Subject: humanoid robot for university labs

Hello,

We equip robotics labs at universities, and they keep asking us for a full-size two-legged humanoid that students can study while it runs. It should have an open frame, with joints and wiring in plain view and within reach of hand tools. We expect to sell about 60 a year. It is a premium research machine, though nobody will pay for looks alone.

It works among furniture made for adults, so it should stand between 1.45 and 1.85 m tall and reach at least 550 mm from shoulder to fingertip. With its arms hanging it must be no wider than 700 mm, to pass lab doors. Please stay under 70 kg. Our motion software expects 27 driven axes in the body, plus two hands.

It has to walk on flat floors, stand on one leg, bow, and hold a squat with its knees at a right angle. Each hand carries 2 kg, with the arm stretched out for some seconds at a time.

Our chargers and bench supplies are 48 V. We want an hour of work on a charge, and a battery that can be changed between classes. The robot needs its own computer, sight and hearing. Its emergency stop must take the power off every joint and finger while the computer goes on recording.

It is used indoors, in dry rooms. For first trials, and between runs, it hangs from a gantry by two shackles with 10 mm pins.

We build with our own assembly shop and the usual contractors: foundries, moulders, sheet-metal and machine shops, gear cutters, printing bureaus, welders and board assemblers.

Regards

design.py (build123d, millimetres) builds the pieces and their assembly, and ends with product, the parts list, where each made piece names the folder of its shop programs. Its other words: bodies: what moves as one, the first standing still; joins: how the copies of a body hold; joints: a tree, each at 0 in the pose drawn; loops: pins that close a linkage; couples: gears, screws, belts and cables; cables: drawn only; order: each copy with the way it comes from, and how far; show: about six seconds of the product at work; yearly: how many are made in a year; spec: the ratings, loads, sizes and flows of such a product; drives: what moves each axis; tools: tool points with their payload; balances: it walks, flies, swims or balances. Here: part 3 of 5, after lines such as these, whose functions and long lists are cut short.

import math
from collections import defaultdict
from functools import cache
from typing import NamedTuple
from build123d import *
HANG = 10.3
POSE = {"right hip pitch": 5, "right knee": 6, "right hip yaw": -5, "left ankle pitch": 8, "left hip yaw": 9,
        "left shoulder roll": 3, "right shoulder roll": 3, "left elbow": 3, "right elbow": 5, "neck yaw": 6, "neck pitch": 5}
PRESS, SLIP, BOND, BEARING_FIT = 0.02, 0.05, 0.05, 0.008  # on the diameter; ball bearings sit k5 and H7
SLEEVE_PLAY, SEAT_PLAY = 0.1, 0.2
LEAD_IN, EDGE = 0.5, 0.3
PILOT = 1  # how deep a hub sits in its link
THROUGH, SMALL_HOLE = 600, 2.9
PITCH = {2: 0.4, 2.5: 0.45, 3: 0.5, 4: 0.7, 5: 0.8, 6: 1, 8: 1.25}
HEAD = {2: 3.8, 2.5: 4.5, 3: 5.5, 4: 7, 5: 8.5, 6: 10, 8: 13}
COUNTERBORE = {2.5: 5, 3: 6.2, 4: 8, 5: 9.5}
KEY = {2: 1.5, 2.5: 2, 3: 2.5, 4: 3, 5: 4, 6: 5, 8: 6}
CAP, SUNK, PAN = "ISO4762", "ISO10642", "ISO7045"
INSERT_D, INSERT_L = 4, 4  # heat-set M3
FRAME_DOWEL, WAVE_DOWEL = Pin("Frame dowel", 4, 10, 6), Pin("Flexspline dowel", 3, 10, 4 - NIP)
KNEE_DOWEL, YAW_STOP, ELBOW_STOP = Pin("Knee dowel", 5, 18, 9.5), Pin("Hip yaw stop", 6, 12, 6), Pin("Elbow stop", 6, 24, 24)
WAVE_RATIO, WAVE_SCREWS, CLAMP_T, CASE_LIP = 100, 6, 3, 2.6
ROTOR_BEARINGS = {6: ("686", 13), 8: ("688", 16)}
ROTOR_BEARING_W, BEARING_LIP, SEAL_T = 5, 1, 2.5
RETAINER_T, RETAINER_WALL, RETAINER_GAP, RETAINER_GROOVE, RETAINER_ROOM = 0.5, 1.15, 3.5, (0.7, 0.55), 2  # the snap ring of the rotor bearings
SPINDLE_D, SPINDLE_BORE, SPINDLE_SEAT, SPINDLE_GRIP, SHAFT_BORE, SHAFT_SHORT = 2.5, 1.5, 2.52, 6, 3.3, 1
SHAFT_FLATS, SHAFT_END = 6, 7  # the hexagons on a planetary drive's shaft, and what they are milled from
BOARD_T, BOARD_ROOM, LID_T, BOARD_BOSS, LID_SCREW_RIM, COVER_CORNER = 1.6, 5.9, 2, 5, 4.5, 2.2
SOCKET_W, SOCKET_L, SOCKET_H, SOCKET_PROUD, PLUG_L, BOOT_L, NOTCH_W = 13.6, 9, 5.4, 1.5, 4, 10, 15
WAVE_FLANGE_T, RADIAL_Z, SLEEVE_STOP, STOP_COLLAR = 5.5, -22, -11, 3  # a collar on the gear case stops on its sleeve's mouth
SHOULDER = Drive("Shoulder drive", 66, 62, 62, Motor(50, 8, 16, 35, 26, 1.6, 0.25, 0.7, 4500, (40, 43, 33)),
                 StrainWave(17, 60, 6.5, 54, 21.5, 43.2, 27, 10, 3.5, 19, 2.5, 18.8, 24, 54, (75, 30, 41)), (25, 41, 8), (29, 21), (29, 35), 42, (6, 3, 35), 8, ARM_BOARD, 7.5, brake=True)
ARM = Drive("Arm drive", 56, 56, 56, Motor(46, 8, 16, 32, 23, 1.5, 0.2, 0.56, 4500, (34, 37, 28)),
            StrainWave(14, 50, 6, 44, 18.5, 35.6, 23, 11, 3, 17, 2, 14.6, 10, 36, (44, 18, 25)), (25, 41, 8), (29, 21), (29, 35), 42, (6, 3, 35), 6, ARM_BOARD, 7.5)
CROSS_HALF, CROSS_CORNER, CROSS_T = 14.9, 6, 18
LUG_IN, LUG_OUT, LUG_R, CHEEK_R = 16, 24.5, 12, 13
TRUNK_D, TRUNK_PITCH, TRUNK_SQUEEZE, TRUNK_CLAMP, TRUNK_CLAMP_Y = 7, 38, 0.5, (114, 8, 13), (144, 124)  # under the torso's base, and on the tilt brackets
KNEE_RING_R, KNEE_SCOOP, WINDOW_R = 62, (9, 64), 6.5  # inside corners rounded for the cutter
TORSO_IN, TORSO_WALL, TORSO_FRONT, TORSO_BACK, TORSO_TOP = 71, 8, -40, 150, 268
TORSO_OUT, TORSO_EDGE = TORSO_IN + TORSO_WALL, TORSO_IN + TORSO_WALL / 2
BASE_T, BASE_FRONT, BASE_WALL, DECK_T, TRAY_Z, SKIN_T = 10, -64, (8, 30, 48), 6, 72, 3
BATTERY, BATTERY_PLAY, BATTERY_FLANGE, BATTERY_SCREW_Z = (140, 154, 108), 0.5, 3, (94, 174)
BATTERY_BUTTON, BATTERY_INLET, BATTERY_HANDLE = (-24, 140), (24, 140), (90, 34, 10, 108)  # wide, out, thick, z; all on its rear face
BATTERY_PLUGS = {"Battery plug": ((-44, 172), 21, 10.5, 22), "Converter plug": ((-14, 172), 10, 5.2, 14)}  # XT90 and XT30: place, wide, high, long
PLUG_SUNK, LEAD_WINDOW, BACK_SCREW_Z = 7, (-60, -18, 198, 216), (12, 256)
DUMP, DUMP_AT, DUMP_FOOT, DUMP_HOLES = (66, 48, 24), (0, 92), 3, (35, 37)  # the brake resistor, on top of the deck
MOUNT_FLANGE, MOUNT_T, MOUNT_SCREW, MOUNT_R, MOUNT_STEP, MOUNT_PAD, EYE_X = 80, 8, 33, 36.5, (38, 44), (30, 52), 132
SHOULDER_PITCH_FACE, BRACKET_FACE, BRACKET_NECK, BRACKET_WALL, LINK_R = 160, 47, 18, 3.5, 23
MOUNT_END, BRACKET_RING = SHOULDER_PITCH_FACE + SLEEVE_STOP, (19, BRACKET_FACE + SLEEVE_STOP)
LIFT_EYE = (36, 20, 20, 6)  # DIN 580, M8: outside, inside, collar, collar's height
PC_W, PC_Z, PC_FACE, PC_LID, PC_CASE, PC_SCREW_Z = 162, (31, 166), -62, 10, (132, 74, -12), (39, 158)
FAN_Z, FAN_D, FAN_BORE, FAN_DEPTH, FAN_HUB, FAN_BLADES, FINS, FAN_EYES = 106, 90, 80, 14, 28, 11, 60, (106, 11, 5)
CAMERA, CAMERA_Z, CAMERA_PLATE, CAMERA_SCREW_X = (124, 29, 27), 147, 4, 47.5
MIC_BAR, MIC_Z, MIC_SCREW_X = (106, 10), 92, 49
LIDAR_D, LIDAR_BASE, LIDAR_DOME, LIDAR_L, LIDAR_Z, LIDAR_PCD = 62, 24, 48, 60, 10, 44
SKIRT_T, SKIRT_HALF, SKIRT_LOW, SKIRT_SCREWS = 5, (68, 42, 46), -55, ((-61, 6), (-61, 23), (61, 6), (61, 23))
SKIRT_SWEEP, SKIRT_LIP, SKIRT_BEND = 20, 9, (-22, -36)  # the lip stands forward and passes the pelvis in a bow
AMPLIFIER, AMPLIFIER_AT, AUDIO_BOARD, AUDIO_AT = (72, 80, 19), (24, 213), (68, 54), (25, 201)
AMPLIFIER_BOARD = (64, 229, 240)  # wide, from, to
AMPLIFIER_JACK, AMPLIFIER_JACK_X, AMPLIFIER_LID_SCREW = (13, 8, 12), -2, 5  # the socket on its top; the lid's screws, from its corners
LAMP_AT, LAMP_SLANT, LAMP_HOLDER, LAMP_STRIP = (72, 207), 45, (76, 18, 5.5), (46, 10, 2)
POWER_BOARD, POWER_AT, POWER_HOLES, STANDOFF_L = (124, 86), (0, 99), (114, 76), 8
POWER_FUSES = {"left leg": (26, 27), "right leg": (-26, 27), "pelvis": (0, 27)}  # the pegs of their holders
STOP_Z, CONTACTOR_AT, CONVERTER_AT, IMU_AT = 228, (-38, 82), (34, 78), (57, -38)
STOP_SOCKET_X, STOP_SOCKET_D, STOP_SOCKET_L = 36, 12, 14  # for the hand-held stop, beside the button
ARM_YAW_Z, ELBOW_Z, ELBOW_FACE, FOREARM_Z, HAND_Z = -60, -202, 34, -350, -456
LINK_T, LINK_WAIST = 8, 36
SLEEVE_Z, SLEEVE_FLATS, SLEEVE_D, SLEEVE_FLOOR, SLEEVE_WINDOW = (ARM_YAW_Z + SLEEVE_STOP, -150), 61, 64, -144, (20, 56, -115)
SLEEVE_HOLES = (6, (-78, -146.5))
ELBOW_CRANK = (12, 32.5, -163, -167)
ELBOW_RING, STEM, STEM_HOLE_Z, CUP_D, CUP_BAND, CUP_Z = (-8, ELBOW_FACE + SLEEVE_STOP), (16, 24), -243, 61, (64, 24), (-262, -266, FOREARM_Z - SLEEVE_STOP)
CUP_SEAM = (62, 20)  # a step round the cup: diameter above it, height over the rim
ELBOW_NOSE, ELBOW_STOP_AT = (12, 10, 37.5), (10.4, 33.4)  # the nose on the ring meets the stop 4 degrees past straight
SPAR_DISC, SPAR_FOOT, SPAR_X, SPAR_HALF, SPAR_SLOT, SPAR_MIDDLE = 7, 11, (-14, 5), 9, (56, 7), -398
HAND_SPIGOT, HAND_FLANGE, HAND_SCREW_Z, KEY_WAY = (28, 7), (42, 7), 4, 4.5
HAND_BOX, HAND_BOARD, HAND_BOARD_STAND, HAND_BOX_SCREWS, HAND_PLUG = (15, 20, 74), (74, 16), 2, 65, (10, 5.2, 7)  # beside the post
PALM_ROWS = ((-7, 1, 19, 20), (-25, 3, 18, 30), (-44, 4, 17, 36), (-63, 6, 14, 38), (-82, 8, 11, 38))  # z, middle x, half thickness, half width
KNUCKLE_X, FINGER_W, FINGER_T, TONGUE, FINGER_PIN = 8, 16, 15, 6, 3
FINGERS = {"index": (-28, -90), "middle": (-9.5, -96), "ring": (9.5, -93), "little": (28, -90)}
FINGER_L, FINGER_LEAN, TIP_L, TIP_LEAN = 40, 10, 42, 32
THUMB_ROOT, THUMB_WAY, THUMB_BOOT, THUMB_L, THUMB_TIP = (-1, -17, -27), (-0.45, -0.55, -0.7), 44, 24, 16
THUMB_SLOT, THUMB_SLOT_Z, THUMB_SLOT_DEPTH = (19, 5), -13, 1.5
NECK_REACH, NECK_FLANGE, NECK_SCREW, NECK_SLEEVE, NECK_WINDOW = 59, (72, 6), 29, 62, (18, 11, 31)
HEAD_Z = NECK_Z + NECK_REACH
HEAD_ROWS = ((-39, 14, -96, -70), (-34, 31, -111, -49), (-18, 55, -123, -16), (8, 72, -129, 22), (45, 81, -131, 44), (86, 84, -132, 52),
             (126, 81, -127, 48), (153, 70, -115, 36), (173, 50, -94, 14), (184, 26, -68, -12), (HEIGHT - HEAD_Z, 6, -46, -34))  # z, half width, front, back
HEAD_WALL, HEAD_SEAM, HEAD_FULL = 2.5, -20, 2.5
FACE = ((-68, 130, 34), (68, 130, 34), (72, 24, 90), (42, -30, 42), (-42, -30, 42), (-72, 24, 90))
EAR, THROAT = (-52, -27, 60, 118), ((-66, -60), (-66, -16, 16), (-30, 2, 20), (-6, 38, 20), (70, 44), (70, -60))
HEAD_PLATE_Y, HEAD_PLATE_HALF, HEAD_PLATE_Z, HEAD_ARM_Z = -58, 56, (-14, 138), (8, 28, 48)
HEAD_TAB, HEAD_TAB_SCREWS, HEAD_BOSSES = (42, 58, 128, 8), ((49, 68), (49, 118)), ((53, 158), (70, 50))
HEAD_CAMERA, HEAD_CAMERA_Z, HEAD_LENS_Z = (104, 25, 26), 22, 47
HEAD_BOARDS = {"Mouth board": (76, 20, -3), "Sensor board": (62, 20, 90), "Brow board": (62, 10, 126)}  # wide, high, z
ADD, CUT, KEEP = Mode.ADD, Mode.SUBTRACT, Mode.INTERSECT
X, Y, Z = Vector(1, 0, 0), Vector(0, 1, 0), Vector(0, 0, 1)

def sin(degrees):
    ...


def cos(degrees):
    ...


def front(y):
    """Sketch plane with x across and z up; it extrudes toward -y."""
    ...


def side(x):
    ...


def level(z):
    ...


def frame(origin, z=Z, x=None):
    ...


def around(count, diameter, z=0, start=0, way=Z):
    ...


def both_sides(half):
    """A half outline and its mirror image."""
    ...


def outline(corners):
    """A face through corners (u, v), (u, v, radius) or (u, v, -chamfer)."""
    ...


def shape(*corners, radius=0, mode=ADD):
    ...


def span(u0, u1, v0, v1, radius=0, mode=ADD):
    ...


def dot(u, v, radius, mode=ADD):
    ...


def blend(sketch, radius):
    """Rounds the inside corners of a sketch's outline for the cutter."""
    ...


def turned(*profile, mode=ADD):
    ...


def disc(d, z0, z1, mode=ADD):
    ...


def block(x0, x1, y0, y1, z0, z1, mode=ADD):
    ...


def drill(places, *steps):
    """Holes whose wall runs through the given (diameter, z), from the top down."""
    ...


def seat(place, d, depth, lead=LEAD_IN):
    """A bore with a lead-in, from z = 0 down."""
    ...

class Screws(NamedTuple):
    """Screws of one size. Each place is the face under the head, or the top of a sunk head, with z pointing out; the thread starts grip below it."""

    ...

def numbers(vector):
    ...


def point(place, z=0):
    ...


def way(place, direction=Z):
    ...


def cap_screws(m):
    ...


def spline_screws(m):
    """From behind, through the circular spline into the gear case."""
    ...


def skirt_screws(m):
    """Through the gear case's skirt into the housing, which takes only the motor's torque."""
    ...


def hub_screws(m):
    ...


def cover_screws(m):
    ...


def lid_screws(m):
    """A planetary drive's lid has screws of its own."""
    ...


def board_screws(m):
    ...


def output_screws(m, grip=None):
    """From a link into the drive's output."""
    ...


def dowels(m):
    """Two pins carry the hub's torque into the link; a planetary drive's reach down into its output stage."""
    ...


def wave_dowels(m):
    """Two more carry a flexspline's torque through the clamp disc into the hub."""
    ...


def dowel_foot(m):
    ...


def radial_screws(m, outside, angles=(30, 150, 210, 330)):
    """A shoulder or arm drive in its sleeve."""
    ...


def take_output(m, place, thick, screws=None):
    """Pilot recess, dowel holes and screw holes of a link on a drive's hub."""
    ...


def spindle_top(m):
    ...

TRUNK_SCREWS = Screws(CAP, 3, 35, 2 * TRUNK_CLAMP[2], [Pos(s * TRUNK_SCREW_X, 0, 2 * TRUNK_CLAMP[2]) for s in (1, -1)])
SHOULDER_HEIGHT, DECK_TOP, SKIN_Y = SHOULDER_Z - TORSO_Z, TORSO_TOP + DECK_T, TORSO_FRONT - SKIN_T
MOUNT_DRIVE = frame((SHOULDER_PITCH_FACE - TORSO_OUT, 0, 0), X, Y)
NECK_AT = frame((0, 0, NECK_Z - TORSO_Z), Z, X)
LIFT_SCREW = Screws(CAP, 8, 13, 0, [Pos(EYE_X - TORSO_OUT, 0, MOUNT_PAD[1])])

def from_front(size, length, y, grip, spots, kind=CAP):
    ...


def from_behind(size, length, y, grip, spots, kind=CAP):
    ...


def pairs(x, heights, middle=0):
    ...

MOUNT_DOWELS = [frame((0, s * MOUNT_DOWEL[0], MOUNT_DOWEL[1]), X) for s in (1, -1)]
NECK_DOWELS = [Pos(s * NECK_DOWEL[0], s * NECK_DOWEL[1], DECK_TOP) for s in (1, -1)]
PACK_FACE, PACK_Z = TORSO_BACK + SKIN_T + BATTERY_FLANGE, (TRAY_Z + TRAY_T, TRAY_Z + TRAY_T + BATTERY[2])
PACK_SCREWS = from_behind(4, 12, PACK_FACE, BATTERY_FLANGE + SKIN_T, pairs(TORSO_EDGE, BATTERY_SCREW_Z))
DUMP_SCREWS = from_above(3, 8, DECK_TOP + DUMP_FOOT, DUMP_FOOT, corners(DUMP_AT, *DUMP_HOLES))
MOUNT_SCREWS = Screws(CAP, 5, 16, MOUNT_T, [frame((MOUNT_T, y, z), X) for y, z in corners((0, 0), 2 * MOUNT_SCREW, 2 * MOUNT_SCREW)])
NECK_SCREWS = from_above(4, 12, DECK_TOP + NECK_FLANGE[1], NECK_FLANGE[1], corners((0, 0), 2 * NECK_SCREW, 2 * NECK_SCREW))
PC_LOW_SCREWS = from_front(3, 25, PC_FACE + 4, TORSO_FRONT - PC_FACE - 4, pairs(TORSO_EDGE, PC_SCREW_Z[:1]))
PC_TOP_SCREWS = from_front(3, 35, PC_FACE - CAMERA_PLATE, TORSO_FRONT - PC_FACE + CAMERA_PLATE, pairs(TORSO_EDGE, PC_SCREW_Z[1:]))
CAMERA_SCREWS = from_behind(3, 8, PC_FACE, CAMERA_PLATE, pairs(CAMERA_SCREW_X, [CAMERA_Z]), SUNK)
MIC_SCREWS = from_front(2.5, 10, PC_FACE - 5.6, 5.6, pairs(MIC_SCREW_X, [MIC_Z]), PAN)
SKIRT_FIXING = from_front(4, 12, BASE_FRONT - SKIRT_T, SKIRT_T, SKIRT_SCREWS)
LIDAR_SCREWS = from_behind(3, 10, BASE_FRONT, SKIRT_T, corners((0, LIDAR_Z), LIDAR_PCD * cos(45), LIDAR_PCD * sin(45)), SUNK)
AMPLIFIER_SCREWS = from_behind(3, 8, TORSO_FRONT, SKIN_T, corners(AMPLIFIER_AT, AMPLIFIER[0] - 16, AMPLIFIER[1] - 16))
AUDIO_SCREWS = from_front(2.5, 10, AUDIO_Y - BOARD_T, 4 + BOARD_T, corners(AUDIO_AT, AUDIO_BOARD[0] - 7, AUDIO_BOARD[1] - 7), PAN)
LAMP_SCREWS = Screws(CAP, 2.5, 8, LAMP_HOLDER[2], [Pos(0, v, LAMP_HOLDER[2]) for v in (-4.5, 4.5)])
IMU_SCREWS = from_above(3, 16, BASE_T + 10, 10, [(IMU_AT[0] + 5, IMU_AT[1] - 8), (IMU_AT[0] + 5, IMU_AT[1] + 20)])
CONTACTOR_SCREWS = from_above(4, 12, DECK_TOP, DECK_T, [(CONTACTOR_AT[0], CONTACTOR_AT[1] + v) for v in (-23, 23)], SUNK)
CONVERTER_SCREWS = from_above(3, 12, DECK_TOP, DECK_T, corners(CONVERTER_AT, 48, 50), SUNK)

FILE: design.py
@cache
def make_shoulder_mount():
    length, pad = MOUNT_END - TORSO_OUT, MOUNT_PAD[0] / 2
    with BuildPart() as mount:
        for radius, reach in ((MOUNT_R, length), MOUNT_STEP):
            with BuildSketch(side(0)) as sleeve:
                Circle(radius)
                shape((-pad, 0), (pad, 0), (pad, MOUNT_PAD[1], 3), (-pad, MOUNT_PAD[1], 3))
                blend(sleeve, 8.5)
            extrude(amount=reach)
        with BuildSketch(side(0)) as flange:
            RectangleRounded(MOUNT_FLANGE, MOUNT_FLANGE, 7)
            shape((-pad, 0), (pad, 0), (pad, MOUNT_PAD[1], 3), (-pad, MOUNT_PAD[1], 3))
            blend(flange, 8.5)
        extrude(amount=MOUNT_T)
        seat(frame((length, 0, 0), X), SHOULDER.body + SLEEVE_PLAY, length)
        MOUNT_SCREWS.clear()
        FRAME_DOWEL.clear(MOUNT_DOWELS, MOUNT_T)
        radial_screws(SHOULDER, 2 * MOUNT_R).at(MOUNT_DRIVE).clear()
        LIFT_SCREW.tap()
    return mount.part


@cache
def make_neck_sleeve():
    top, (wide, low, high) = NECK_AT.position.Z + SLEEVE_STOP, NECK_WINDOW
    with BuildPart() as sleeve:
        with BuildSketch(level(DECK_TOP)):
            RectangleRounded(NECK_FLANGE[0], NECK_FLANGE[0], 7)
        extrude(amount=NECK_FLANGE[1])
        disc(NECK_SLEEVE, DECK_TOP, top)
        seat(Pos(0, 0, top), ARM.body + SLEEVE_PLAY, top - DECK_TOP)
        with BuildSketch(front(0)):
            span(-wide / 2, wide / 2, DECK_TOP + low, DECK_TOP + high, 4.5)
        extrude(amount=NECK_SLEEVE, both=True, mode=CUT)
        NECK_SCREWS.clear()
        FRAME_DOWEL.clear(NECK_DOWELS, NECK_FLANGE[1])
        radial_screws(ARM, NECK_SLEEVE).at(NECK_AT).clear()
    return sleeve.part


@cache
def make_lidar_skirt():
    (plate, neck, lip), (root, knee), face = SKIRT_HALF, SKIRT_BEND, BASE_FRONT - SKIRT_T
    back, nose = BASE_FRONT - SKIRT_SWEEP, BASE_FRONT - SKIRT_SWEEP - SKIRT_LIP
    with BuildPart() as skirt:
        with BuildSketch(side(0)):
            shape((BASE_FRONT, BASE_WALL[1]), (face, BASE_WALL[1]), (face, root, 2), (nose, knee, 6), (nose, SKIRT_LOW, 3), (back, SKIRT_LOW, 2), (back, knee - 1, 3), (BASE_FRONT, root - 3, 6))
        extrude(amount=plate, both=True)
        with BuildSketch(front(0)):
            shape(*both_sides(((plate, BASE_WALL[1], 3), (plate, -8, 3), (neck + 4, -8, 4), (neck, -32), (lip, -35), (lip, SKIRT_LOW, 4))))
        extrude(amount=THROUGH, mode=KEEP)
        SKIRT_FIXING.clear()
        drill([frame((x, face, (low + high) / 2), -Y) for (x, low), (_, high) in (SKIRT_SCREWS[:2], SKIRT_SCREWS[2:])], (SMALL_HOLE, 0), (SMALL_HOLE, -SKIRT_T))
        LIDAR_SCREWS.clear()
    return skirt.part


@cache
def make_camera_bracket():
    with BuildPart() as bracket:
        with BuildSketch(front(PC_FACE)):
            shape(*both_sides(((PC_W / 2, PC_Z[1], 3), (PC_W / 2, PC_SCREW_Z[1] - 8, 3), (CAMERA[0] / 2, CAMERA_Z - 10, 3))))
        extrude(amount=CAMERA_PLATE)
        PC_TOP_SCREWS.clear()
        CAMERA_SCREWS.clear()
    return bracket.part


@cache
def make_lamp_holder():
    length, width, thick = LAMP_HOLDER
    with BuildPart() as holder:
        with BuildSketch():
            span(-6, length - 6, -width / 2, width / 2, 2)
        extrude(amount=thick)
        block(14, 14 + LAMP_STRIP[0] + 0.6, -LAMP_STRIP[1] / 2 - 0.3, LAMP_STRIP[1] / 2 + 0.3, thick - 1, thick, CUT)
        LAMP_SCREWS.clear()
    return holder.part


@cache
def make_power_board():
    with BuildPart() as board:
        with BuildSketch():
            RectangleRounded(*POWER_BOARD, 3)
            with GridLocations(*POWER_HOLES, 2, 2):
                Circle(1.6, mode=CUT)
            with Locations(*POWER_FUSES.values()):
                Circle(1.2, mode=CUT)
        extrude(amount=BOARD_T)
    return board.part


# ---- Arm
BRACKET_DRIVE = frame((0, BRACKET_FACE, 0), Y, Z)
ARM_YAW_AT = Pos(0, 0, ARM_YAW_Z)
ELBOW_AT = frame((ELBOW_FACE, 0, 0), X, Y)
FOREARM_AT = frame((0, 0, FOREARM_Z - ELBOW_Z), -Z, Y)
SPAR_HUB, SPAR_END, SPAR_BOX_Z = frame((0, 0, 0), -Z), HAND_Z - FOREARM_Z, SPAR_MIDDLE - FOREARM_Z
FOREARM_RADIALS = radial_screws(ARM, CUP_D, (60, 120, 240, 300)).at(FOREARM_AT * Rot(0, 0, 90))

ELBOW_STOP_SEATS = {s: frame((ELBOW_FACE - PILOT + LINK_T, -s * ELBOW_STOP_AT[0], ELBOW_Z + ELBOW_STOP_AT[1]), X) for s in (1, -1)}  # each arm uses its front one
HAND_SCREWS = Screws(SUNK, 3, 12, (HAND_FLANGE[0] - HAND_SPIGOT[0]) / 2, [Rot(0, 0, a) * frame((HAND_FLANGE[0] / 2, 0, HAND_SCREW_Z), X) for a in (90, 150, 270, 330)])
HAND_BOARD_AT, HAND_BOARD_HOLES = frame((SPAR_X[0], 0, SPAR_BOX_Z), -X, Z), tuple((s * HAND_BOX_SCREWS / 2, 0) for s in (1, -1))
BOX_SCREWS = Screws(PAN, 2.5, 30, HAND_BOARD_STAND + BOARD_T + SPAR_X[1] - SPAR_X[0], [HAND_BOARD_AT * Pos(*hole, HAND_BOARD_STAND + BOARD_T) for hole in HAND_BOARD_HOLES])


def bracket_hub(reach):
    return frame((-reach, 0, 0), X, Z)


@cache
def make_bracket(m, reach):
    """Carries drive m at right angles on the hub of the one before: shoulder and neck."""
    x0, (y0, y1), ring = -reach - PILOT, BRACKET_RING, m.body / 2 + BRACKET_WALL
    with BuildPart() as bracket:
        with BuildSketch(front(y1)) as web:
            Circle(ring)
            span(x0, 0, -LINK_R, LINK_R)
            blend(web, WINDOW_R)
        extrude(amount=y1 - y0)
        with BuildSketch(side(x0)):
            Circle(LINK_R)
            span(0, y1, -LINK_R, LINK_R)
        extrude(amount=BRACKET_NECK)
        seat(frame((0, y1, 0), Y), m.body + SLEEVE_PLAY, y1 - y0)
        take_output(m, bracket_hub(reach), BRACKET_NECK - PILOT)
        radial_screws(m, 2 * ring).at(BRACKET_DRIVE).clear()
    return bracket.part


@cache
def make_arm_yoke():
    y0, low, waist = BRACKET_FACE - PILOT, ARM_YAW_Z - PILOT, LINK_WAIST / 2
    with BuildPart() as yoke:
        with BuildSketch(front(y0 + LINK_T)):
            shape(*both_sides(((LINK_R, LINK_R, LINK_R), (LINK_R, -12, 20), (waist, -26, 12), (waist, -36, 12), (LINK_R, -44, 4), (LINK_R, low))))
        extrude(amount=LINK_T)
        with BuildSketch(level(low)):
            Circle(LINK_R)
            span(-LINK_R, LINK_R, 0, y0)
        extrude(amount=LINK_T)
        with BuildSketch(side(0)):
            shape((y0, low + LINK_T, WINDOW_R), (y0 - 8, low + LINK_T), (y0 - 8, low + 1), (y0 + 1, low + 1), (y0 + 1, low + LINK_T + 8), (y0, low + LINK_T + 8))
        extrude(amount=LINK_R, both=True)
        take_output(SHOULDER, BRACKET_DRIVE, LINK_T - PILOT)
        take_output(ARM, ARM_YAW_AT, LINK_T - PILOT)
    return yoke.part


@cache
def make_upper_arm():
    (top, low), (root, shoulder, knee, heel), x0 = SLEEVE_Z, ELBOW_CRANK, ELBOW_FACE - PILOT
    width, length, middle = SLEEVE_WINDOW
    with BuildPart() as arm:
        with BuildSketch(front(0)):
            shape((root, low, WINDOW_R), (root - 6, low), (root - 6, low + 3), (root + 4, low + 3), (root + 4, low), (shoulder, low), (x0 + LINK_T, knee, 8), (x0 + LINK_T, ELBOW_Z - LINK_R), (x0, ELBOW_Z - LINK_R), (x0, heel, WINDOW_R))
        extrude(amount=LINK_R, both=True)
        with BuildSketch(side(0)):
            span(-LINK_R, LINK_R, ELBOW_Z, low)
            dot(0, ELBOW_Z, LINK_R)
        extrude(amount=THROUGH, mode=KEEP)
        with BuildSketch(level(low)):
            RegularPolygon(SLEEVE_FLATS / 2, 6, major_radius=False)
            Circle(SLEEVE_D / 2, mode=KEEP)
        extrude(amount=top - low)
        seat(Pos(0, 0, top), ARM.body + SLEEVE_PLAY, top - SLEEVE_FLOOR)
        for plane in (front(0), side(0)):
            with BuildSketch(plane):
                span(-width / 2, width / 2, middle - length / 2, middle + length / 2, 4.5)
            extrude(amount=SLEEVE_D, both=True, mode=CUT)
        drill([frame((s * SLEEVE_HOLES[0], k * SLEEVE_FLATS / 2, z), k * Y) for s in (1, -1) for k in (1, -1) for z in SLEEVE_HOLES[1]], (SMALL_HOLE, 0), (SMALL_HOLE, -4))
        ELBOW_STOP.seat(ELBOW_STOP_SEATS.values(), 2 * LINK_T)
        radial_screws(ARM, SLEEVE_FLATS).at(ARM_YAW_AT).clear()
        take_output(ARM, Pos(0, 0, ELBOW_Z) * ELBOW_AT, LINK_T - PILOT)
    return arm.part


@cache
def make_forearm():
    ring, (top, floor, rim) = ARM.body / 2 + BRACKET_WALL, [z - ELBOW_Z for z in CUP_Z]
    with BuildPart() as forearm:
        with BuildSketch(side(0)) as stem:
            Circle(ring - EDGE)
            span(-STEM[1] / 2, STEM[1] / 2, top, 0)
            span(-STEM[1], STEM[1], floor, top)
            blend(stem, 5.5)
        extrude(amount=STEM[0] / 2, both=True)
        with BuildSketch(side(ELBOW_RING[0])):
            Circle(ring)
        extrude(amount=ELBOW_RING[1] - ELBOW_RING[0])
        with BuildSketch(side(ELBOW_NOSE[0])) as nose:
            Circle(ring)
            span(-ELBOW_NOSE[1] / 2, ELBOW_NOSE[1] / 2, 0, ELBOW_NOSE[2], 1)
            blend(nose, 3.2)
        extrude(amount=ELBOW_RING[1] - ELBOW_NOSE[0])
        disc(CUP_D, rim, top)
        disc(CUP_SEAM[0], rim + CUP_SEAM[1], top)
        disc(CUP_BAND[0], top - CUP_BAND[1], top)
        drill([frame((0, 0, STEM_HOLE_Z - ELBOW_Z), Y)], (SMALL_HOLE, STEM[1]), (SMALL_HOLE, -STEM[1]))
        seat(frame((ELBOW_RING[1], 0, 0), X), ARM.body + SLEEVE_PLAY, ELBOW_RING[1] - ELBOW_RING[0])
        seat(frame((0, 0, rim), -Z), ARM.body + SLEEVE_PLAY, floor - rim)
        with BuildSketch(side(0)):  # the socket's window
            span(-9, 9, floor - 15, floor - 1, 4.5)
        extrude(amount=CUP_D, both=True, mode=CUT)
        with BuildSketch(front(0)):
            span(-9, 9, floor - 15, floor - 1, 4.5)
        extrude(amount=CUP_D, both=True, mode=CUT)
        radial_screws(ARM, 2 * ring).at(ELBOW_AT).clear()
        FOREARM_RADIALS.clear()
    return forearm.part


@cache
def make_spar():
    """One stiff post from the forearm's drive to the hand."""
    with BuildPart() as spar:
        disc(2 * LINK_R, -SPAR_DISC, PILOT)
        disc(HAND_FLANGE[0], SPAR_END, SPAR_END + SPAR_FOOT)
        with BuildSketch(front(0)):
            span(*SPAR_X, SPAR_END + SPAR_FOOT, -SPAR_DISC)
            with Locations((sum(SPAR_X) / 2, SPAR_BOX_Z)):
                SlotOverall(*SPAR_SLOT, rotation=90, mode=CUT)
        extrude(amount=SPAR_HALF, both=True)
        take_output(ARM, SPAR_HUB, SPAR_DISC)
        drill(around(ARM.output[0], ARM.output[2], SPAR_END), (KEY_WAY, SPAR_FOOT), (KEY_WAY, 0))  # the key's ways to the hub's screws
        seat(frame((0, 0, SPAR_END), -Z), HAND_SPIGOT[0], HAND_SPIGOT[1] + 0.5)
        HAND_SCREWS.at(Pos(0, 0, SPAR_END)).clear()
        BOX_SCREWS.clear()
    return spar.part


@cache
def make_hand_converter():
    wide, deep, high = HAND_BOX
    with BuildPart() as box:
        with BuildSketch(level(SPAR_BOX_Z)):
            span(SPAR_X[1], SPAR_X[1] + wide, -deep / 2, deep / 2, 1.5)
        extrude(amount=high / 2, both=True)
        BOX_SCREWS.tap()
    return box.part


@cache
def make_hand_plug():
    wide, thick, length = HAND_PLUG
    with BuildPart() as plug:
        with BuildSketch(level(SPAR_BOX_Z - HAND_BOX[2] / 2)):
            with Locations((SPAR_X[1] + HAND_BOX[0] / 2, thick - HAND_BOX[1] / 2)):
                RectangleRounded(wide, thick, 1.5)
        extrude(amount=-length)
    return plug.part


# ---- Hand, bought: six screw drives lie in its palm
THUMB_AXIS = frame(THUMB_ROOT, THUMB_WAY, Vector(THUMB_WAY).cross(Y).normalized())


def palm_body():
    sections = [level(z) * Pos(x, 0) * outline([(u * thick, v * wide, 0.9 * thick) for u, v in ((-1, -1), (1, -1), (1, 1), (-1, 1))]).outer_wire() for z, x, thick, wide in PALM_ROWS]
    return Solid.make_loft(sections)


def hand_back_room():
    return Solid.extrude(front(60) * outline([(13, 0), (12, -50, 60), (14, -90), (40, -90), (40, 0)]), -120 * Y)


def tongue(place, reach):
    """A knuckle's eye and pin; its root lies reach along z."""
    with Locations(place):
        block(-5, 5, -TONGUE / 2, TONGUE / 2, 0, reach)
    with Locations(place * frame((0, 0, 0), Y)):
        disc(10, -TONGUE / 2, TONGUE / 2)
        disc(FINGER_PIN, -FINGER_W / 2, FINGER_W / 2)


@cache
def make_hand_flange():
    with BuildPart() as flange:
        turned((0, HAND_SPIGOT[1]), (HAND_SPIGOT[0] - SLIP, HAND_SPIGOT[1], -EDGE), (HAND_SPIGOT[0] - SLIP, 0), (HAND_FLANGE[0], 0, -EDGE), (HAND_FLANGE[0], -HAND_FLANGE[1], -EDGE), (0, -HAND_FLANGE[1]))
        HAND_SCREWS.tap()
    return flange.part


@cache
def make_palm(hand):
    folds = [(46 - 4.6 * k - 5 * crease, 8 + 5.8 * k + 2.4 * crease + 2.2 * land) for k in range(6) for crease, land in ((0, 0), (0, 1), (1, 1))]
    with BuildPart() as palm:
        with Locations(THUMB_AXIS):
            turned((0, 0), (36, 0), *folds, (19, THUMB_BOOT), (0, THUMB_BOOT))
        block(-60, 60, -60, 60, PALM_ROWS[0][0] - 0.5, 20, CUT)
        add(palm_body())
        add(hand_back_room(), mode=CUT)
        drill([THUMB_AXIS], (10.1, THUMB_BOOT), (10.1, THUMB_BOOT - 12))
        for y, z in FINGERS.values():
            tongue(Pos(KNUCKLE_X - 1, y, z), PALM_ROWS[-1][0] + 1 - z)
        if hand < 0:
            mirror(about=Plane.YZ, mode=Mode.REPLACE)
    return palm.part


@cache
def make_hand_back():
    with BuildPart() as back:
        add(palm_body())
        add(hand_back_room(), mode=KEEP)
    return back.part


@cache
def make_thumb_base():
    with BuildPart() as base:
        disc(10, 8, 22)
        disc(16, 8, 9.8)
        tongue(Location(), 9)
    return base.part


@cache
def make_finger(length):
    """Hangs from its knuckle along -z and closes toward -x."""
    with BuildPart() as finger:
        with BuildSketch(front(0)):
            span(-FINGER_T / 2, FINGER_T / 2, -length, 0)
            Circle(FINGER_T / 2)
            Circle(FINGER_PIN / 2 + 0.02, mode=CUT)
        extrude(amount=FINGER_W / 2, both=True)
        with BuildSketch():
            RectangleRounded(FINGER_T + 0.2, FINGER_W + 0.2, 5)
        extrude(amount=THROUGH, both=True, mode=KEEP)
        block(-FINGER_T, FINGER_T, -TONGUE / 2 - 0.1, TONGUE / 2 + 0.1, -8, FINGER_T, CUT)
    return finger.part


@cache
def make_thumb():
    """A short finger; the two pins of its link stand in a slot on each side."""
    with BuildPart() as thumb:
        add(make_finger(THUMB_L))
        for s in (1, -1):
            with BuildSketch(front(s * FINGER_W / 2)):
                with Locations((0, THUMB_SLOT_Z)):
                    SlotOverall(*THUMB_SLOT, rotation=90)
                    with GridLocations(0, THUMB_SLOT[0] - THUMB_SLOT[1], 1, 2):
                        Circle(FINGER_PIN / 2, mode=CUT)
            extrude(amount=s * THUMB_SLOT_DEPTH, mode=CUT)
    return thumb.part


@cache
def make_fingertip(root, length):
    slant = math.tan(math.radians(TIP_LEAN - FINGER_LEAN))
    with BuildPart() as tip:
        for depth, full in ((0, 1), (0.3, 1.03), (0.6, 0.97), (0.85, 0.8), (1, 0.35)):
            with BuildSketch(level(-root - depth * length)):
                with Locations((-slant * depth * length, 0)):
                    RectangleRounded(FINGER_T * full, FINGER_W * full, 6.5 * full)
        loft()
    return tip.part


# ---- Head
NECK_BRACKET_AT, HEAD_HUB = frame((0, 0, HEAD_Z), Y, Z), frame((BRACKET_FACE, 0, 0), X, Y)
PLATE_FRONT = HEAD_PLATE_Y - SKIN_T
HEAD_ARM_SCREWS = from_front(3, 10, PLATE_FRONT, SKIN_T, [(BRACKET_FACE - PILOT + LINK_T / 2, z) for z in HEAD_ARM_Z], SUNK)
SHELL_SCREWS = from_behind(3, 8, HEAD_PLATE_Y, SKIN_T, [(s * x, z) for x, z in HEAD_TAB_SCREWS for s in (1, -1)])
SEAM_SCREWS = from_behind(3, 8, HEAD_SEAM + 4, 4, [(s * x, z) for x, z in HEAD_BOSSES for s in (1, -1)])
HEAD_CAMERA_SCREWS = from_behind(3, 6, HEAD_PLATE_Y, SKIN_T, pairs(22.5, [HEAD_CAMERA_Z]))
LENS_SCREWS = from_behind(2.5, 6, HEAD_PLATE_Y, SKIN_T, pairs(14, [HEAD_LENS_Z]))
BOARD_FIXINGS = {name: from_front(2.5, 10, PLATE_FRONT - 7, 7, pairs(wide / 2 - 5, [z]), PAN) for name, (wide, _, z) in HEAD_BOARDS.items()}


@cache
def skull(wall=0):
    """A loft through even steps of the head's rows, wall inside the skin."""
    steps = [math.hypot(b[0] - a[0], b[1] - a[1]) for a, b in zip(HEAD_ROWS, HEAD_ROWS[1:])]
    rates = [[(v - u) / h for u, v in zip(a, b)] for a, b, h in zip(HEAD_ROWS, HEAD_ROWS[1:], steps)]
    slopes = [rates[0], *([2 * p * q / (p + q) if p * q > 0 else 0 for p, q in zip(a, b)] for a, b in zip(rates, rates[1:])), rates[-1]]
    sections, count = [], 22
    for i in range(count):
        s, k = i * sum(steps) / (count - 1), 0
        while k < len(steps) - 1 and s > steps[k]:
            s, k = s - steps[k], k + 1
        t, h = s / steps[k], steps[k]
        z, half, y0, y1 = [(1 + 2 * t) * (1 - t) ** 2 * a + t * (1 - t) ** 2 * h * p + t * t * (3 - 2 * t) * b + t * t * (t - 1) * h * q
                           for a, b, p, q in zip(HEAD_ROWS[k], HEAD_ROWS[k + 1], slopes[k], slopes[k + 1])]
        out = Vector(*[(1 - t) * p + t * q for p, q in zip(slopes[k][:2], slopes[k + 1][:2])]).normalized() * wall
        rim = [(cos(a), sin(a)) for a in range(90, 450, 15)]
        full = [(abs(u) ** HEAD_FULL + abs(v) ** HEAD_FULL) ** (-1 / HEAD_FULL) for u, v in rim]
        points = [(u * f * (half - out.X), (y0 + y1) / 2 + v * f * ((y1 - y0) / 2 - out.X), z + out.Y) for (u, v), f in zip(rim, full)]
        sections.append(Wire([Edge.make_spline(points, periodic=True, parameters=list(range(len(points) + 1)))]))
    return Solid.make_loft(sections)


@cache
def whole_shell():
    with BuildPart() as room:
        add(skull(HEAD_WALL))
        for s in (1, -1):
            block(s * HEAD_TAB[0], s * 100, PLATE_FRONT - HEAD_TAB[3], PLATE_FRONT, HEAD_TAB[1], HEAD_TAB[2], CUT)
        drill(SEAM_SCREWS.places, (11, 80), (11, -16))
        for place in SEAM_SCREWS.places:
            x, y, z = place.position
            block(x, math.copysign(100, x), y - 16, y + 6, z - 2, z + 2, CUT)
    with BuildPart() as shell:
        add(skull())
        add(room.part, mode=CUT)
        with BuildSketch(side(0)):
            shape(*THROAT)
            span(*EAR, 11)
        extrude(amount=100, both=True, mode=CUT)
    return shell.part


@cache
def make_head_shell():
    with BuildPart() as shell:
        add(whole_shell())
        block(-100, 100, HEAD_SEAM, 100, -100, 200, CUT)
        with BuildSketch(front(PLATE_FRONT - HEAD_TAB[3] - 3)):
            shape(*FACE)
        extrude(amount=100, mode=CUT)
        for screws in (SHELL_SCREWS, SEAM_SCREWS):
            drill(screws.places, (INSERT_D, -screws.grip), (INSERT_D, -screws.grip - INSERT_L - 2))
    return shell.part


@cache
def make_head_back():
    with BuildPart() as back:
        add(whole_shell())
        block(-100, 100, -150, HEAD_SEAM, -100, 200, CUT)
        SEAM_SCREWS.clear(80)
    return back.part


@cache
def make_head_arm():
    with BuildPart() as arm:
        with BuildSketch(side(BRACKET_FACE - PILOT)):
            shape((HEAD_PLATE_Y, 0), (-20, -LINK_R, 20), (LINK_R, -LINK_R, LINK_R), (LINK_R, 18, LINK_R), (-40, 56, 10), (HEAD_PLATE_Y, 56))
        extrude(amount=LINK_T)
        take_output(ARM, HEAD_HUB, LINK_T - PILOT)
        HEAD_ARM_SCREWS.tap()
    return arm.part


@cache
def make_head_plate():
    low, top = HEAD_PLATE_Z
    with BuildPart() as plate:
        with BuildSketch(front(HEAD_PLATE_Y)):
            shape(*both_sides(((HEAD_PLATE_HALF, top - 12), (HEAD_PLATE_HALF, 0), (36, low))), (-40, top), (40, top), radius=4)
            span(-36, 36, 102, 117, 5, CUT)
            span(-30, 30, 60, 74, 5, CUT)
        extrude(amount=SKIN_T)
        for screws in (HEAD_ARM_SCREWS, SHELL_SCREWS, HEAD_CAMERA_SCREWS, LENS_SCREWS):
            screws.clear()
        for screws in BOARD_FIXINGS.values():
            screws.tap(SKIN_T)
    return plate.part


# ---- Bought electrics
@cache
def make_computer():
    wide, low, back = PC_CASE
    with BuildPart() as computer:
        with BuildSketch(front(PC_FACE + PC_LID)):
            span(-PC_W / 2, PC_W / 2, *PC_Z, 4)
        extrude(amount=PC_LID)
        block(-wide / 2, wide / 2, PC_FACE + PC_LID, back, low, PC_Z[1])
        with Locations(*[frame((x, TORSO_FRONT, z), -Y) for x, z in pairs(TORSO_EDGE, PC_SCREW_Z)]):
            disc(9, 0, TORSO_FRONT - PC_FACE - PC_LID)
        with BuildSketch(front(PC_FACE)):
            with Locations((0, FAN_Z)):
                with PolarLocations(FAN_D / 2 + 2, FINS, 3):
                    Rectangle(42, 2, align=(Align.MIN, Align.CENTER))
            span(-PC_W / 2 + 11, PC_W / 2 - 11, PC_Z[0] + 5, CAMERA_Z - 12, mode=KEEP)
            span(-PC_W, PC_W, MIC_Z - 5, MIC_Z + 5, mode=CUT)
        extrude(amount=-6, mode=CUT)
        drill([frame((0, PC_FACE, FAN_Z), -Y)], (FAN_D, 0), (FAN_D, -FAN_DEPTH))
        PC_LOW_SCREWS.clear(4)
        PC_TOP_SCREWS.clear()
        MIC_SCREWS.tap()
    return computer.part


@cache
def make_fan_ring():
    with BuildPart() as ring:
        turned((FAN_BORE, 0), (FAN_D, 0, -0.8), (FAN_D, -FAN_DEPTH), (0, -FAN_DEPTH), (0, 1 - FAN_DEPTH), (FAN_BORE, 1 - FAN_DEPTH))
        with BuildSketch():
            with PolarLocations(FAN_EYES[0] / 2, 2, 225, 180):
                Circle(FAN_EYES[1] / 2)
                Rectangle((FAN_EYES[0] - FAN_BORE) / 2 - 1, FAN_EYES[2], align=(Align.MAX, Align.CENTER))
                Circle(FAN_EYES[2] / 2, mode=CUT)
        extrude(amount=1.5)
    return ring.part


@cache
def make_fan():
    with BuildPart() as fan:
        disc(FAN_HUB, 1 - FAN_DEPTH, -1)
        with Locations(*[p * Rot(28, 0, 18) for p in around(FAN_BLADES, FAN_BORE / 2 + 9, -FAN_DEPTH / 2)]):
            Box(26, 11, 1)
    return fan.part


@cache
def make_depth_camera(size, screw_x):
    """Its back lies on z = 0, and it looks along z."""
    wide, high, deep = size
    with BuildPart() as camera:
        with BuildSketch():
            RectangleRounded(wide, high, high / 2 - 1)
        extrude(amount=deep)
        fillet(camera.edges().group_by(Axis.Z)[-1], 3)
        drill([Pos(u * wide, 0, deep) for u in (-0.38, -0.12, 0.1, 0.38)], (11, 0), (8, -1.5))
        drill([Pos(s * screw_x, 0, 0) for s in (1, -1)], (3, 5), (3, 0))
    return camera.part


@cache
def make_lidar_base():
    with BuildPart() as base:
        with Locations(frame((0, BASE_FRONT - SKIRT_T, LIDAR_Z), -Y)):
            turned((0, 0), (LIDAR_D, 0), (LIDAR_D, LIDAR_BASE, -5), (0, LIDAR_BASE))
        with Locations(frame((LIDAR_D / 2 - 2, BASE_FRONT - SKIRT_T - 11, LIDAR_Z - 4), X)):
            disc(10, 0, 26)
        LIDAR_SCREWS.tap()
    return base.part


@cache
def make_lidar_dome():
    with BuildPart() as dome:
        turned((0, LIDAR_BASE), (LIDAR_DOME, LIDAR_BASE), (LIDAR_DOME, LIDAR_L, LIDAR_DOME / 2 - 1), (0, LIDAR_L))
    return dome.part


@cache
def make_amplifier():
    (wide, high, deep), (x, z) = AMPLIFIER, AMPLIFIER_AT
    with BuildPart() as box:
        with BuildSketch(front(SKIN_Y)):
            span(x - wide / 2, x + wide / 2, z - high / 2, z + high / 2, 2)
        extrude(amount=deep)
        heads = [frame((u, SKIN_Y - deep, v), -Y) for u, v in pairs(wide / 2 - AMPLIFIER_LID_SCREW, [z + high / 2 - AMPLIFIER_LID_SCREW], x)]
        drill(heads, (COUNTERBORE[2.5], 0), (COUNTERBORE[2.5], -2))
        with Locations(*heads):
            turned((0, -1.5), (KEY[2], -1.5), (KEY[2], 0), (HEAD[2], 0, -EDGE), (HEAD[2], -2), (0, -2))
        AMPLIFIER_SCREWS.tap()
        AUDIO_SCREWS.tap()
    return box.part


@cache
def make_amplifier_jack():
    wide, deep, high = AMPLIFIER_JACK
    with BuildPart() as jack:
        with BuildSketch(level(AMPLIFIER_AT[1] + AMPLIFIER[1] / 2)):
            with Locations((AMPLIFIER_JACK_X, SKIN_Y - AMPLIFIER[2] / 2)):
                RectangleRounded(wide, deep, 1.5)
                RectangleRounded(wide - 2, deep - 2, 0.5, mode=CUT)
        extrude(amount=high)
    return jack.part


@cache
def make_amplifier_board():
    (wide, low, top), face = AMPLIFIER_BOARD, SKIN_Y - AMPLIFIER[2]
    with BuildPart() as board:
        block(AMPLIFIER_AT[0] - wide / 2, AMPLIFIER_AT[0] + wide / 2, face - BOARD_T, face, low, top)
        with Locations(frame((AMPLIFIER_AT[0], face - BOARD_T, (low + top) / 2), -Y)):
            with GridLocations(wide / 3, 0, 3, 1):
                Box(wide / 5, (top - low) / 2, 3, align=(Align.CENTER, Align.CENTER, Align.MIN))
    return board.part


@cache
def make_sensor_board(wide, high, stand, holes, hole=2.9):
    """A bought board on its own spacers, which stand on z = 0, with its chips."""
    top = stand + BOARD_T
    with BuildPart() as board:
        with BuildSketch(level(stand)):
            RectangleRounded(wide, high, 2)
        extrude(amount=BOARD_T)
        with Locations(*holes):
            disc(6, 0, stand)
            disc(hole, 0, top, CUT)
        with Locations((0, 0, top)):
            with GridLocations((wide - 22) / 4, high / 4, 4, max(int(high // 16), 1)):
                Box((wide - 22) / 6, min(high / 2, 7), 1.2, align=(Align.CENTER, Align.CENTER, Align.MIN))
    return board.part


@cache
def make_board_sockets(spots):
    """White wire-to-board sockets; they stand on z = 0."""
    with BuildPart() as sockets:
        for x, y, wide, high in spots:
            block(x - wide / 2, x + wide / 2, y - high / 2, y + high / 2, 0, 6)
            block(x - wide / 2 + 1, x + wide / 2 - 1, y - high / 2 + 1, y + high / 2 - 1, 3, 6, CUT)
    return sockets.part


@cache
def make_lens_camera():
    with BuildPart() as camera:
        block(-19, 19, -9, 9, 0, 6)
        turned((0, 6), (16, 6), (16, 24, -1), (11, 24), (9, 22), (0, 22))
        drill([Pos(s * 14, 0, 0) for s in (1, -1)], (2.5, 5), (2.5, 0))
    return camera.part


@cache
def make_lamp_strip(size):
    length, width, thick = size
    with BuildPart() as strip:
        block(0, length, -width / 2, width / 2, 0, thick / 2)
        with Locations((length / 2, 0, thick * 0.75)):
            with GridLocations(length / 6, 0, 6, 1):
                Box(5, 5, thick / 2)
    return strip.part


@cache
def make_lifting_eye():
    outside, inside, collar, high = LIFT_EYE
    with BuildPart() as eye:
        turned((0, high), (collar, high, -2), (collar, 0), (8, 0), (8, -LIFT_SCREW.length, -0.8), (0, -LIFT_SCREW.length))
        with Locations(frame((0, 0, outside / 2 + 0.1), Y)):
            Torus((outside + inside) / 4, (outside - inside) / 4)
    return eye.part


@cache
def make_battery():
    """It slides in through the back plate until its flange stops on it."""
    (wide, deep, high), (grip, out, bar, grip_z), stop = BATTERY, BATTERY_HANDLE, PACK_FACE - BATTERY_FLANGE
    with BuildPart() as pack:
        with BuildSketch(level(PACK_Z[0])):
            shape((-wide / 2, stop), (-wide / 2, stop - deep, 5), (wide / 2, stop - deep, 5), (wide / 2, stop))
        extrude(amount=high)
        with BuildSketch(front(PACK_FACE)):
            span(-TORSO_OUT - 1, TORSO_OUT + 1, *PACK_Z, 4)
        extrude(amount=BATTERY_FLANGE)
        with BuildSketch(level(grip_z)):
            for inset, mode in ((0, ADD), (bar, CUT)):
                shape(*both_sides(((grip / 2 + bar - inset, PACK_FACE), (grip / 2 + bar - inset, PACK_FACE + out - inset, 14 - inset))), mode=mode)
        extrude(amount=bar / 2, both=True)
        PACK_SCREWS._replace(grip=BATTERY_FLANGE).clear()
        drill([on_pack(BATTERY_BUTTON)], (19, 0), (16, -2))  # on and off
        with Locations(on_pack(BATTERY_INLET)):
            block(-8, 8, -4.1, 4.1, 0, -8, CUT)  # XT60, for the charger
        for name, (at, *_) in BATTERY_PLUGS.items():
            add(on_pack(at) * make_pack_plug(name), mode=CUT)
    return pack.part


def on_pack(at):
    return frame((at[0], PACK_FACE, at[1]), Y)


@cache
def make_pack_plug(name):
    """Two bevelled edges key it."""
    _, wide, high, length = BATTERY_PLUGS[name]
    with BuildPart() as plug:
        with BuildSketch(level(-PLUG_SUNK)):
            shape((-wide / 2, -high / 2), (wide / 2, -high / 2, -high / 4), (wide / 2, high / 2, -high / 4), (-wide / 2, high / 2))
        extrude(amount=length)
    return plug.part


@cache
def make_brake_resistor():
    length, wide, high = DUMP
    with BuildPart() as resistor:
        with Locations((*DUMP_AT, DECK_TOP)):
            block(-length / 2, length / 2, -wide / 2, wide / 2, 0, DUMP_FOOT)
            block(-length / 2, length / 2, -high / 2, high / 2, 0, high)
            with Locations((0, 0, high)):
                with GridLocations(0, high / 5, 1, 4):
                    Box(length, 2, 6, mode=CUT)
        DUMP_SCREWS.clear()
    return resistor.part


@cache
def make_contactor():
    x, y = CONTACTOR_AT
    with BuildPart() as contactor:
        with Locations((x, y, TORSO_TOP)):
            disc(36, 0, -44)
            block(-8, 8, -29, 29, 0, -9)
            for v in (-9, 9):
                block(-4, 4, v - 4, v + 4, -44, -49)
        CONTACTOR_SCREWS.tap()
    return contactor.part


@cache
def make_converter():
    x, y = CONVERTER_AT
    with BuildPart() as brick:
        with Locations((x, y, TORSO_TOP)):
            block(-29, 29, -30.5, 30.5, 0, -22)
        CONVERTER_SCREWS.tap()
    return brick.part


@cache
def make_imu():
    x, y = IMU_AT
    with BuildPart() as imu:
        block(x - 6, x + 11, y - 13, y + 25, BASE_T, BASE_T + 10)
        IMU_SCREWS.clear()
    return imu.part


@cache
def make_stop_button():
    """16 mm stop button; the panel's face is z = 0."""
    with BuildPart() as button:
        turned((0, 27), (30, 27, 5), (30, 17), (14, 13), (14, 5), (20, 5), (20, 0), (16, 0), (16, -14), (0, -14))
        block(-6, 6, -5, 5, -14, -34)
    return button.part


@cache
def make_stop_socket():
    """The hand-held stop plugs in here; the panel's face is z = 0."""
    with BuildPart() as socket:
        turned((0, 8), (STOP_SOCKET_D, 8, -EDGE), (STOP_SOCKET_D, 2), (17, 2), (17, 0), (STOP_SOCKET_D, 0), (STOP_SOCKET_D, -STOP_SOCKET_L), (0, -STOP_SOCKET_L))
        disc(STOP_SOCKET_D - 3, 3, 8, CUT)
    return socket.part


# ---- Putting it together. Places are given on the straight robot; each body's frame then poses them.
BLACK, MATT, SILVER = "#2a2b2e anodised aluminium", "#34373b plastic", "aluminium"
PIECES, PLACES, BODIES, FRAMES = {}, defaultdict(list), defaultdict(list), {"pelvis": Pos(0, 0, HANG)}
JOINTS, JOINS, LOOPS, COUPLES, MOTORS, ORDER, TOOLS, CABLES, CASES, SOCKETS = [], [], [], [], [], [], [], [], [], {}
SIDES = {"left": 1, "right": -1}
BODIES["pelvis"] = []


def made(material, *names, finish=BLACK):
    for name in names:
        PIECES[name] = {"folder": name.lower().replace(" ", "_"), "material": material, "finish": finish}


def bought(name, sold_as, finish, material, grams, threads=None):
    PIECES[name] = {"bought": sold_as, "finish": finish, "material": material, "grams": grams, **({"threads": threads} if threads else {})}


def thread(male, size, z0, z1, place=Location()):
    return {"male": male, "d": size, "pitch": PITCH[size], "from": point(place, z0), "to": point(place, z1)}


def spot(body, at):
    return point(FRAMES[body] * Pos(Vector(at)))


def heading(body, direction):
    return numbers(way(FRAMES[body], Vector(direction).normalized()))


def copy(piece, body, place):
    PLACES[piece].append(FRAMES[body] * place)
    BODIES[body].append(f"{piece}-{len(PLACES[piece])}")
    return BODIES[body][-1]


def joint(name, on, moves, at, axis, limits=None, angle=None, kind="hinge"):
    angle, at = POSE.get(name, 0) if angle is None else angle, Vector(at)
    FRAMES[moves] = FRAMES[on] * Pos(at) * Location((0, 0, 0), tuple(axis), angle) * Pos(-at)
    JOINTS.append({"name": name, "type": kind, "on": on, "moves": moves, "at": spot(on, at), "axis": heading(on, axis), **({"range": [round(v - angle, 1) for v in limits]} if limits else {})})

class Group:
    """What is built aside, step by step."""

    def __init__(self, name):
        self.name, self.steps = name, []

    def step(self, names, body, direction, travel):
        self.steps.append({"put": names, **({"from": heading(body, direction), "travel": travel} if self.steps else {})})

    def put(self, piece, body, place, direction=Z, travel=120):
        self.step([name := copy(piece, body, place)], body, direction, travel)
        return name

    def fit(self, group, body, direction=Z, travel=150):
        ORDER.append({"group": group.name, "steps": group.steps})
        self.step(["@" + group.name], body, direction, travel)

    def screw(self, screws, body, *places, travel=None):
        piece, batches = f"{ {CAP: 'Cap screw', SUNK: 'Countersunk screw', PAN: 'Pan screw'}[screws.kind]} M{screws.size}x{screws.length}", defaultdict(list)
        PIECES[piece] = {"bought": f"{screws.kind} M{screws.size}x{screws.length}", "finish": "blackened steel" if screws.kind == CAP else "stainless steel"}
        for place in screws.at(*places or [Location()]).places:
            batches[tuple(numbers(way(place)))].append(copy(piece, body, place))
        for direction, names in batches.items():
            self.step(names, body, direction, travel or screws.length + 6)

    def screw_from_outside(self, screws, body, at, aside=30):
        """Each screw is brought in from outside its circle, and then goes along its axis."""
        for place in screws.places:
            self.screw(screws._replace(places=[place]), body, at)
            step, out = self.steps[-1], heading(body, way(at, (place.position.X, place.position.Y, 0)))
            step["path"] = [numbers(Vector(step.pop("from")) * step.pop("travel")), numbers(Vector(out) * aside)]

    def press(self, pin, body, at, places, host):
        for place in places:
            JOINS.append([self.put(pin.name, body, at * place * Pos(0, 0, -pin.sunk), way(at * place), pin.sunk + 10), host, "press"])

    def pad(self, body, at, places, host):
        for place in places:
            JOINS.append([self.put("Stop pad", body, at * place, way(at * place), 15), host, "glue"])

    def clamp(self, body, at):
        """The trunks are laid between its halves."""
        for half in (Location(), frame((0, 0, 2 * TRUNK_CLAMP[2]), -Z)):
            self.put("Trunk clamp", body, at * half, way(at), 20)
        self.screw(TRUNK_SCREWS, body, at)

    def plug(self, name):
        """A drive's plug goes in once the drive sits in its link."""
        body, mouth, socket = SOCKETS[name]
        self.step(ends := [copy("Drive plug", body, mouth), copy("Drive plug boot", body, mouth)], body, way(mouth, X), 12)
        JOINS.append([ends[0], socket, "press"])


def list_drive(m):
    n, motor, g = m.name, m.motor, m.gears
    made("aluminium 7075-T6", f"{n} housing", f"{n} cap", f"{n} hub")
    made("aluminium 6061-T6", f"{n} cover")
    made("aluminium 5052-H32", f"{n} lid")
    made("aluminium 7075-T6", f"{n} rotor cup", finish=SILVER)
    made("alloy steel 42CrMo4", f"{n} shaft", finish="steel")
    made("FR4", m.board.name, finish="green")
    sold = f"frameless torque motor {motor.od} x {motor.stack}, bore {motor.bore}, {motor.rated} N m, 48 V, with thermistor, potted, with {'tails' if m.brake else 'solder pins'}"
    for part, finish, material, grams in zip(("stator", "windings", "rotor"), ("steel", "copper", "nickel"), ("laminated silicon steel", "copper, potted", "steel ring with neodymium magnets"), motor.grams):
        bought(f"{n} {part}", sold, finish, material, grams)
    for part, grams in zip(("outer", "inner"), m.bearing_grams):
        bought(f"{n} {part} ring", "crossed roller bearing {} x {} x {}".format(*m.bearing), "steel", "bearing steel", grams)
        PIECES[f"Bearing {ROTOR_BEARINGS[m.shaft][0]} {part} ring"] = {"bought": f"BEARING {ROTOR_BEARINGS[m.shaft][0]}"}
    bought(f"{n} seal", f"rotary shaft seal {m.seal[0]} x {m.seal[1]} x {SEAL_T}, NBR", "black rubber", "rubber NBR", round(m.seal[1] / 30, 1))
    length, seat_d = spindle_top(m) - m.z_spindle, ROTOR_BEARINGS[m.shaft][1]
    bought(f"{n} spindle", f"ground stainless tube {SPINDLE_D} x {SPINDLE_BORE} x {length:g}", "stainless steel", "stainless steel 304", round(length / 40, 1))
    bought(f"Retaining ring {seat_d}", f"plain internal snap ring for a {seat_d} bore, {RETAINER_T} thick", "steel", "spring steel", round(seat_d / 75, 2))
    PIECES[f"Retaining ring {seat_d}"]["flexible"] = True
    if m.wave:
        made("aluminium 7075-T6", f"{n} gear case")
        made("stainless steel 304", f"{n} clamp disc", finish="stainless steel")
        sold = f"size {g.size} strain wave gear set, {WAVE_RATIO} to 1, {g.rated} N m, cup type, {g.od} outside, with {m.shaft} mm bore, and its boss tapped M3 and reamed for two dowels"
        for part, grams in zip(("circular spline", "flexspline", "wave generator"), g.grams):
            bought(f"{n} {part}", sold, "steel", "alloy steel", grams, hub_screws(m).threads(g.boss_t) if part == "flexspline" else None)
    else:
        sold = f"planetary reducer set {m.bearing[1]}, two stages {g.sun}-{g.planet}-{g.ring}, module {g.module}, {m.ratio:g} to 1, {g.rated} N m, {g.peak} peak, hexagon bore {SHAFT_FLATS}"
        for part, grams in zip(("ring gear", "sun", "first stage", "output stage"), g.grams):
            bought(f"{n} {part}", sold, "steel", "case-hardened steel", grams, hub_screws(m).threads() + output_screws(m).threads() if part == "output stage" else None)
    if m.brake:
        for part, grams in (("brake", 78), ("brake disc", 26)):
            bought(f"{n} {part}", "spring-applied brake 0.4 N m, 48 V 5 W, bore 8, 51 x 10, with terminal pins", "zinc steel", "steel", grams)


def drive(m, name, case, out, place, hub=None):
    """Builds the drive of a joint. Its case lies at place on one body, its hub on the other."""
    n, hub, rotor, axis = m.name, hub or place, f"{name} rotor", way(place)
    driven = next(j for j in JOINTS if j["name"] == name)
    sense = round(Vector(driven["axis"]).dot(Vector(heading(case, axis)))) * (1 if driven["on"] == case else -1)
    joint(rotor, case, rotor, place.position, axis)
    unit, spindle, cup, shaft, lid = (Group(f"{name} {part}") for part in ("drive", "hub", "rotor", "shaft", "cover"))

    housing = unit.put(f"{n} housing", case, place)
    axle, bearing = shaft.put(f"{n} shaft", rotor, place), f"Bearing {ROTOR_BEARINGS[m.shaft][0]}"
    for z, direction in ((m.z_front - ROTOR_BEARING_W, axis), (m.z_back, -axis)):
        inner, outer = copy(f"{bearing} inner ring", rotor, place * Pos(0, 0, z)), copy(f"{bearing} outer ring", case, place * Pos(0, 0, z))
        shaft.step([inner, outer], case, direction, 40)
        JOINS.append([inner, axle, "press"])
    entry, z_ring = (axis, m.z_front) if m.wave else (-axis, m.z_back - RETAINER_T)
    unit.fit(shaft, case, entry, 70)  # the outer rings slide in, between a lip and the retaining ring
    unit.put(f"Retaining ring {ROTOR_BEARINGS[m.shaft][1]}", case, place * Pos(0, 0, z_ring), entry, 40)
    drum, magnets = cup.put(f"{n} rotor cup", rotor, place), cup.put(f"{n} rotor", rotor, place, -axis, 40)
    unit.fit(cup, case, -axis, 60)
    stator = copy(f"{n} stator", case, place)
    unit.step([stator, pins := copy(f"{n} windings", case, place)], case, -axis, 60)  # a jig sets its pins to the cover's threads while it bonds
    on_shaft = "press" if m.wave else "glue"  # on a hexagon, retaining compound only keeps the piece from sliding
    JOINS.extend([[stator, housing, "glue"], [magnets, drum, "glue"], [drum, axle, on_shaft]])
    if m.brake:  # as each piece is pressed on, the shaft's other end is still open and stands on a post
        pins, drum = copy(f"{n} brake", case, place), copy(f"{n} brake disc", rotor, place)
        unit.step([pins, drum], case, -axis, 30)
        JOINS.extend([[pins, housing, "glue"], [drum, axle, "press"]])

    if m.wave:
        first, gears = unit.put(f"{n} wave generator", rotor, place, axis, 50), Group(f"{name} gears")
        gears.put(f"{n} gear case", case, place)
        gears.step([copy(f"{n} circular spline", case, place), last := copy(f"{n} flexspline", out, hub)], case, -axis, 50)
        gears.screw(spline_screws(m), case, place, travel=30)
        unit.fit(gears, case, axis, 30)
        unit.screw(skirt_screws(m), case, place)
        unit.put(f"{n} clamp disc", out, hub * Pos(0, 0, m.z_hub - CLAMP_T), axis, 20)
        COUPLES.append({"follows": rotor, "drive": name, "ratio": sense * m.ratio, "between": [first, last], "unit": True})
    else:
        joint(stage := f"{name} stage", case, stage, place.position, axis)
        first, ring, middle, last = copy(f"{n} sun", rotor, place), copy(f"{n} ring gear", case, place), copy(f"{n} first stage", stage, place), copy(f"{n} output stage", out, hub)
        unit.step([first, ring, middle, last], case, axis, 50)
        COUPLES.append({"follows": stage, "drive": name, "ratio": sense * m.stage, "between": [middle, last], "unit": True})
        COUPLES.append({"follows": rotor, "drive": stage, "ratio": m.stage, "between": [first, middle], "unit": True})
        JOINS.append([ring, housing, "glue"])
    unit.step([copy(f"{n} outer ring", case, place), copy(f"{n} inner ring", out, hub)], case, axis, 30)
    cap = unit.put(f"{n} cap", case, place, axis, 30)
    unit.screw(cap_screws(m), case, place)
    seal = unit.put(f"{n} seal", case, place, axis, 15)
    flange, pin = spindle.put(f"{n} hub", out, hub), spindle.put(f"{n} spindle", out, hub * Pos(0, 0, m.z_spindle), -axis, 20)
    spindle.step(keys := [copy("Arm dowel" if m.wave else "Leg dowel", out, hub * at * Pos(0, 0, dowel_foot(m))) for at in dowels(m)], out, axis, 25)
    spindle.press(WAVE_DOWEL, out, hub, wave_dowels(m) if m.wave else [], flange)
    unit.fit(spindle, case, axis, 100)
    unit.screw(hub_screws(m), out, hub)
    JOINS.extend([[first, axle, on_shaft], [seal, cap, "press"], [pin, flange, "glue"], *([key, flange, "press"] for key in keys)])

    tail = Pos(0, 0, m.z_magnet)
    JOINS.append([unit.put("Rotor magnet", rotor, place * tail, -axis, 20), drum, "glue"])
    JOINS.append([unit.put("Output magnet", out, hub * tail, -axis, 20), pin, "glue"])
    under = place * frame((0, 0, m.z_board), -Z)
    board, socket = copy(m.board.name, case, under), copy("Drive socket", case, mouth := under * Pos(m.board.d / 2 + SOCKET_PROUD, 0, BOARD_T))
    panel = Group(f"{name} board")
    panel.step([board], case, axis, 0)
    panel.step([socket], case, -axis, 20)
    JOINS.append([socket, board, "solder"])
    lid.put(f"{n} cover", case, place)
    lid.fit(panel, case, axis, 30)
    lid.screw(board_screws(m), case, place)
    unit.fit(lid, case, -axis, 30)
    JOINS.append([pins, board, "solder"])  # from behind, through the open cover
    if m.wave:
        unit.put(f"{n} lid", case, place, -axis, 20)
    unit.screw(cover_screws(m), case, place)
    if not m.wave:
        unit.put(f"{n} lid", case, place, -axis, 20)
        unit.screw(lid_screws(m), case, place)

    CASES.append((m, case, place))
    SOCKETS[name] = (case, mouth, socket)
    MOTORS.append({"joint": name, "by": [stator, magnets], "rated": m.rated, "peak": m.peak, "speed": m.speed, "brake": m.brake})
    return unit


def pivots(group, places, at, cross, fork, fork_copy):
    """Bushes go into the fork from inside; the shoulder screws are put in later."""
    for place in places:
        bush = group.put("Pivot bush", fork, at * place * Pos(0, 0, LUG_IN - CROSS_HALF), -way(at * place), 12)
        JOINS.append([bush, fork_copy, "press"])
    return lambda host: [host.put("Pivot screw", cross, at * place, way(at * place), 65) for place in places]
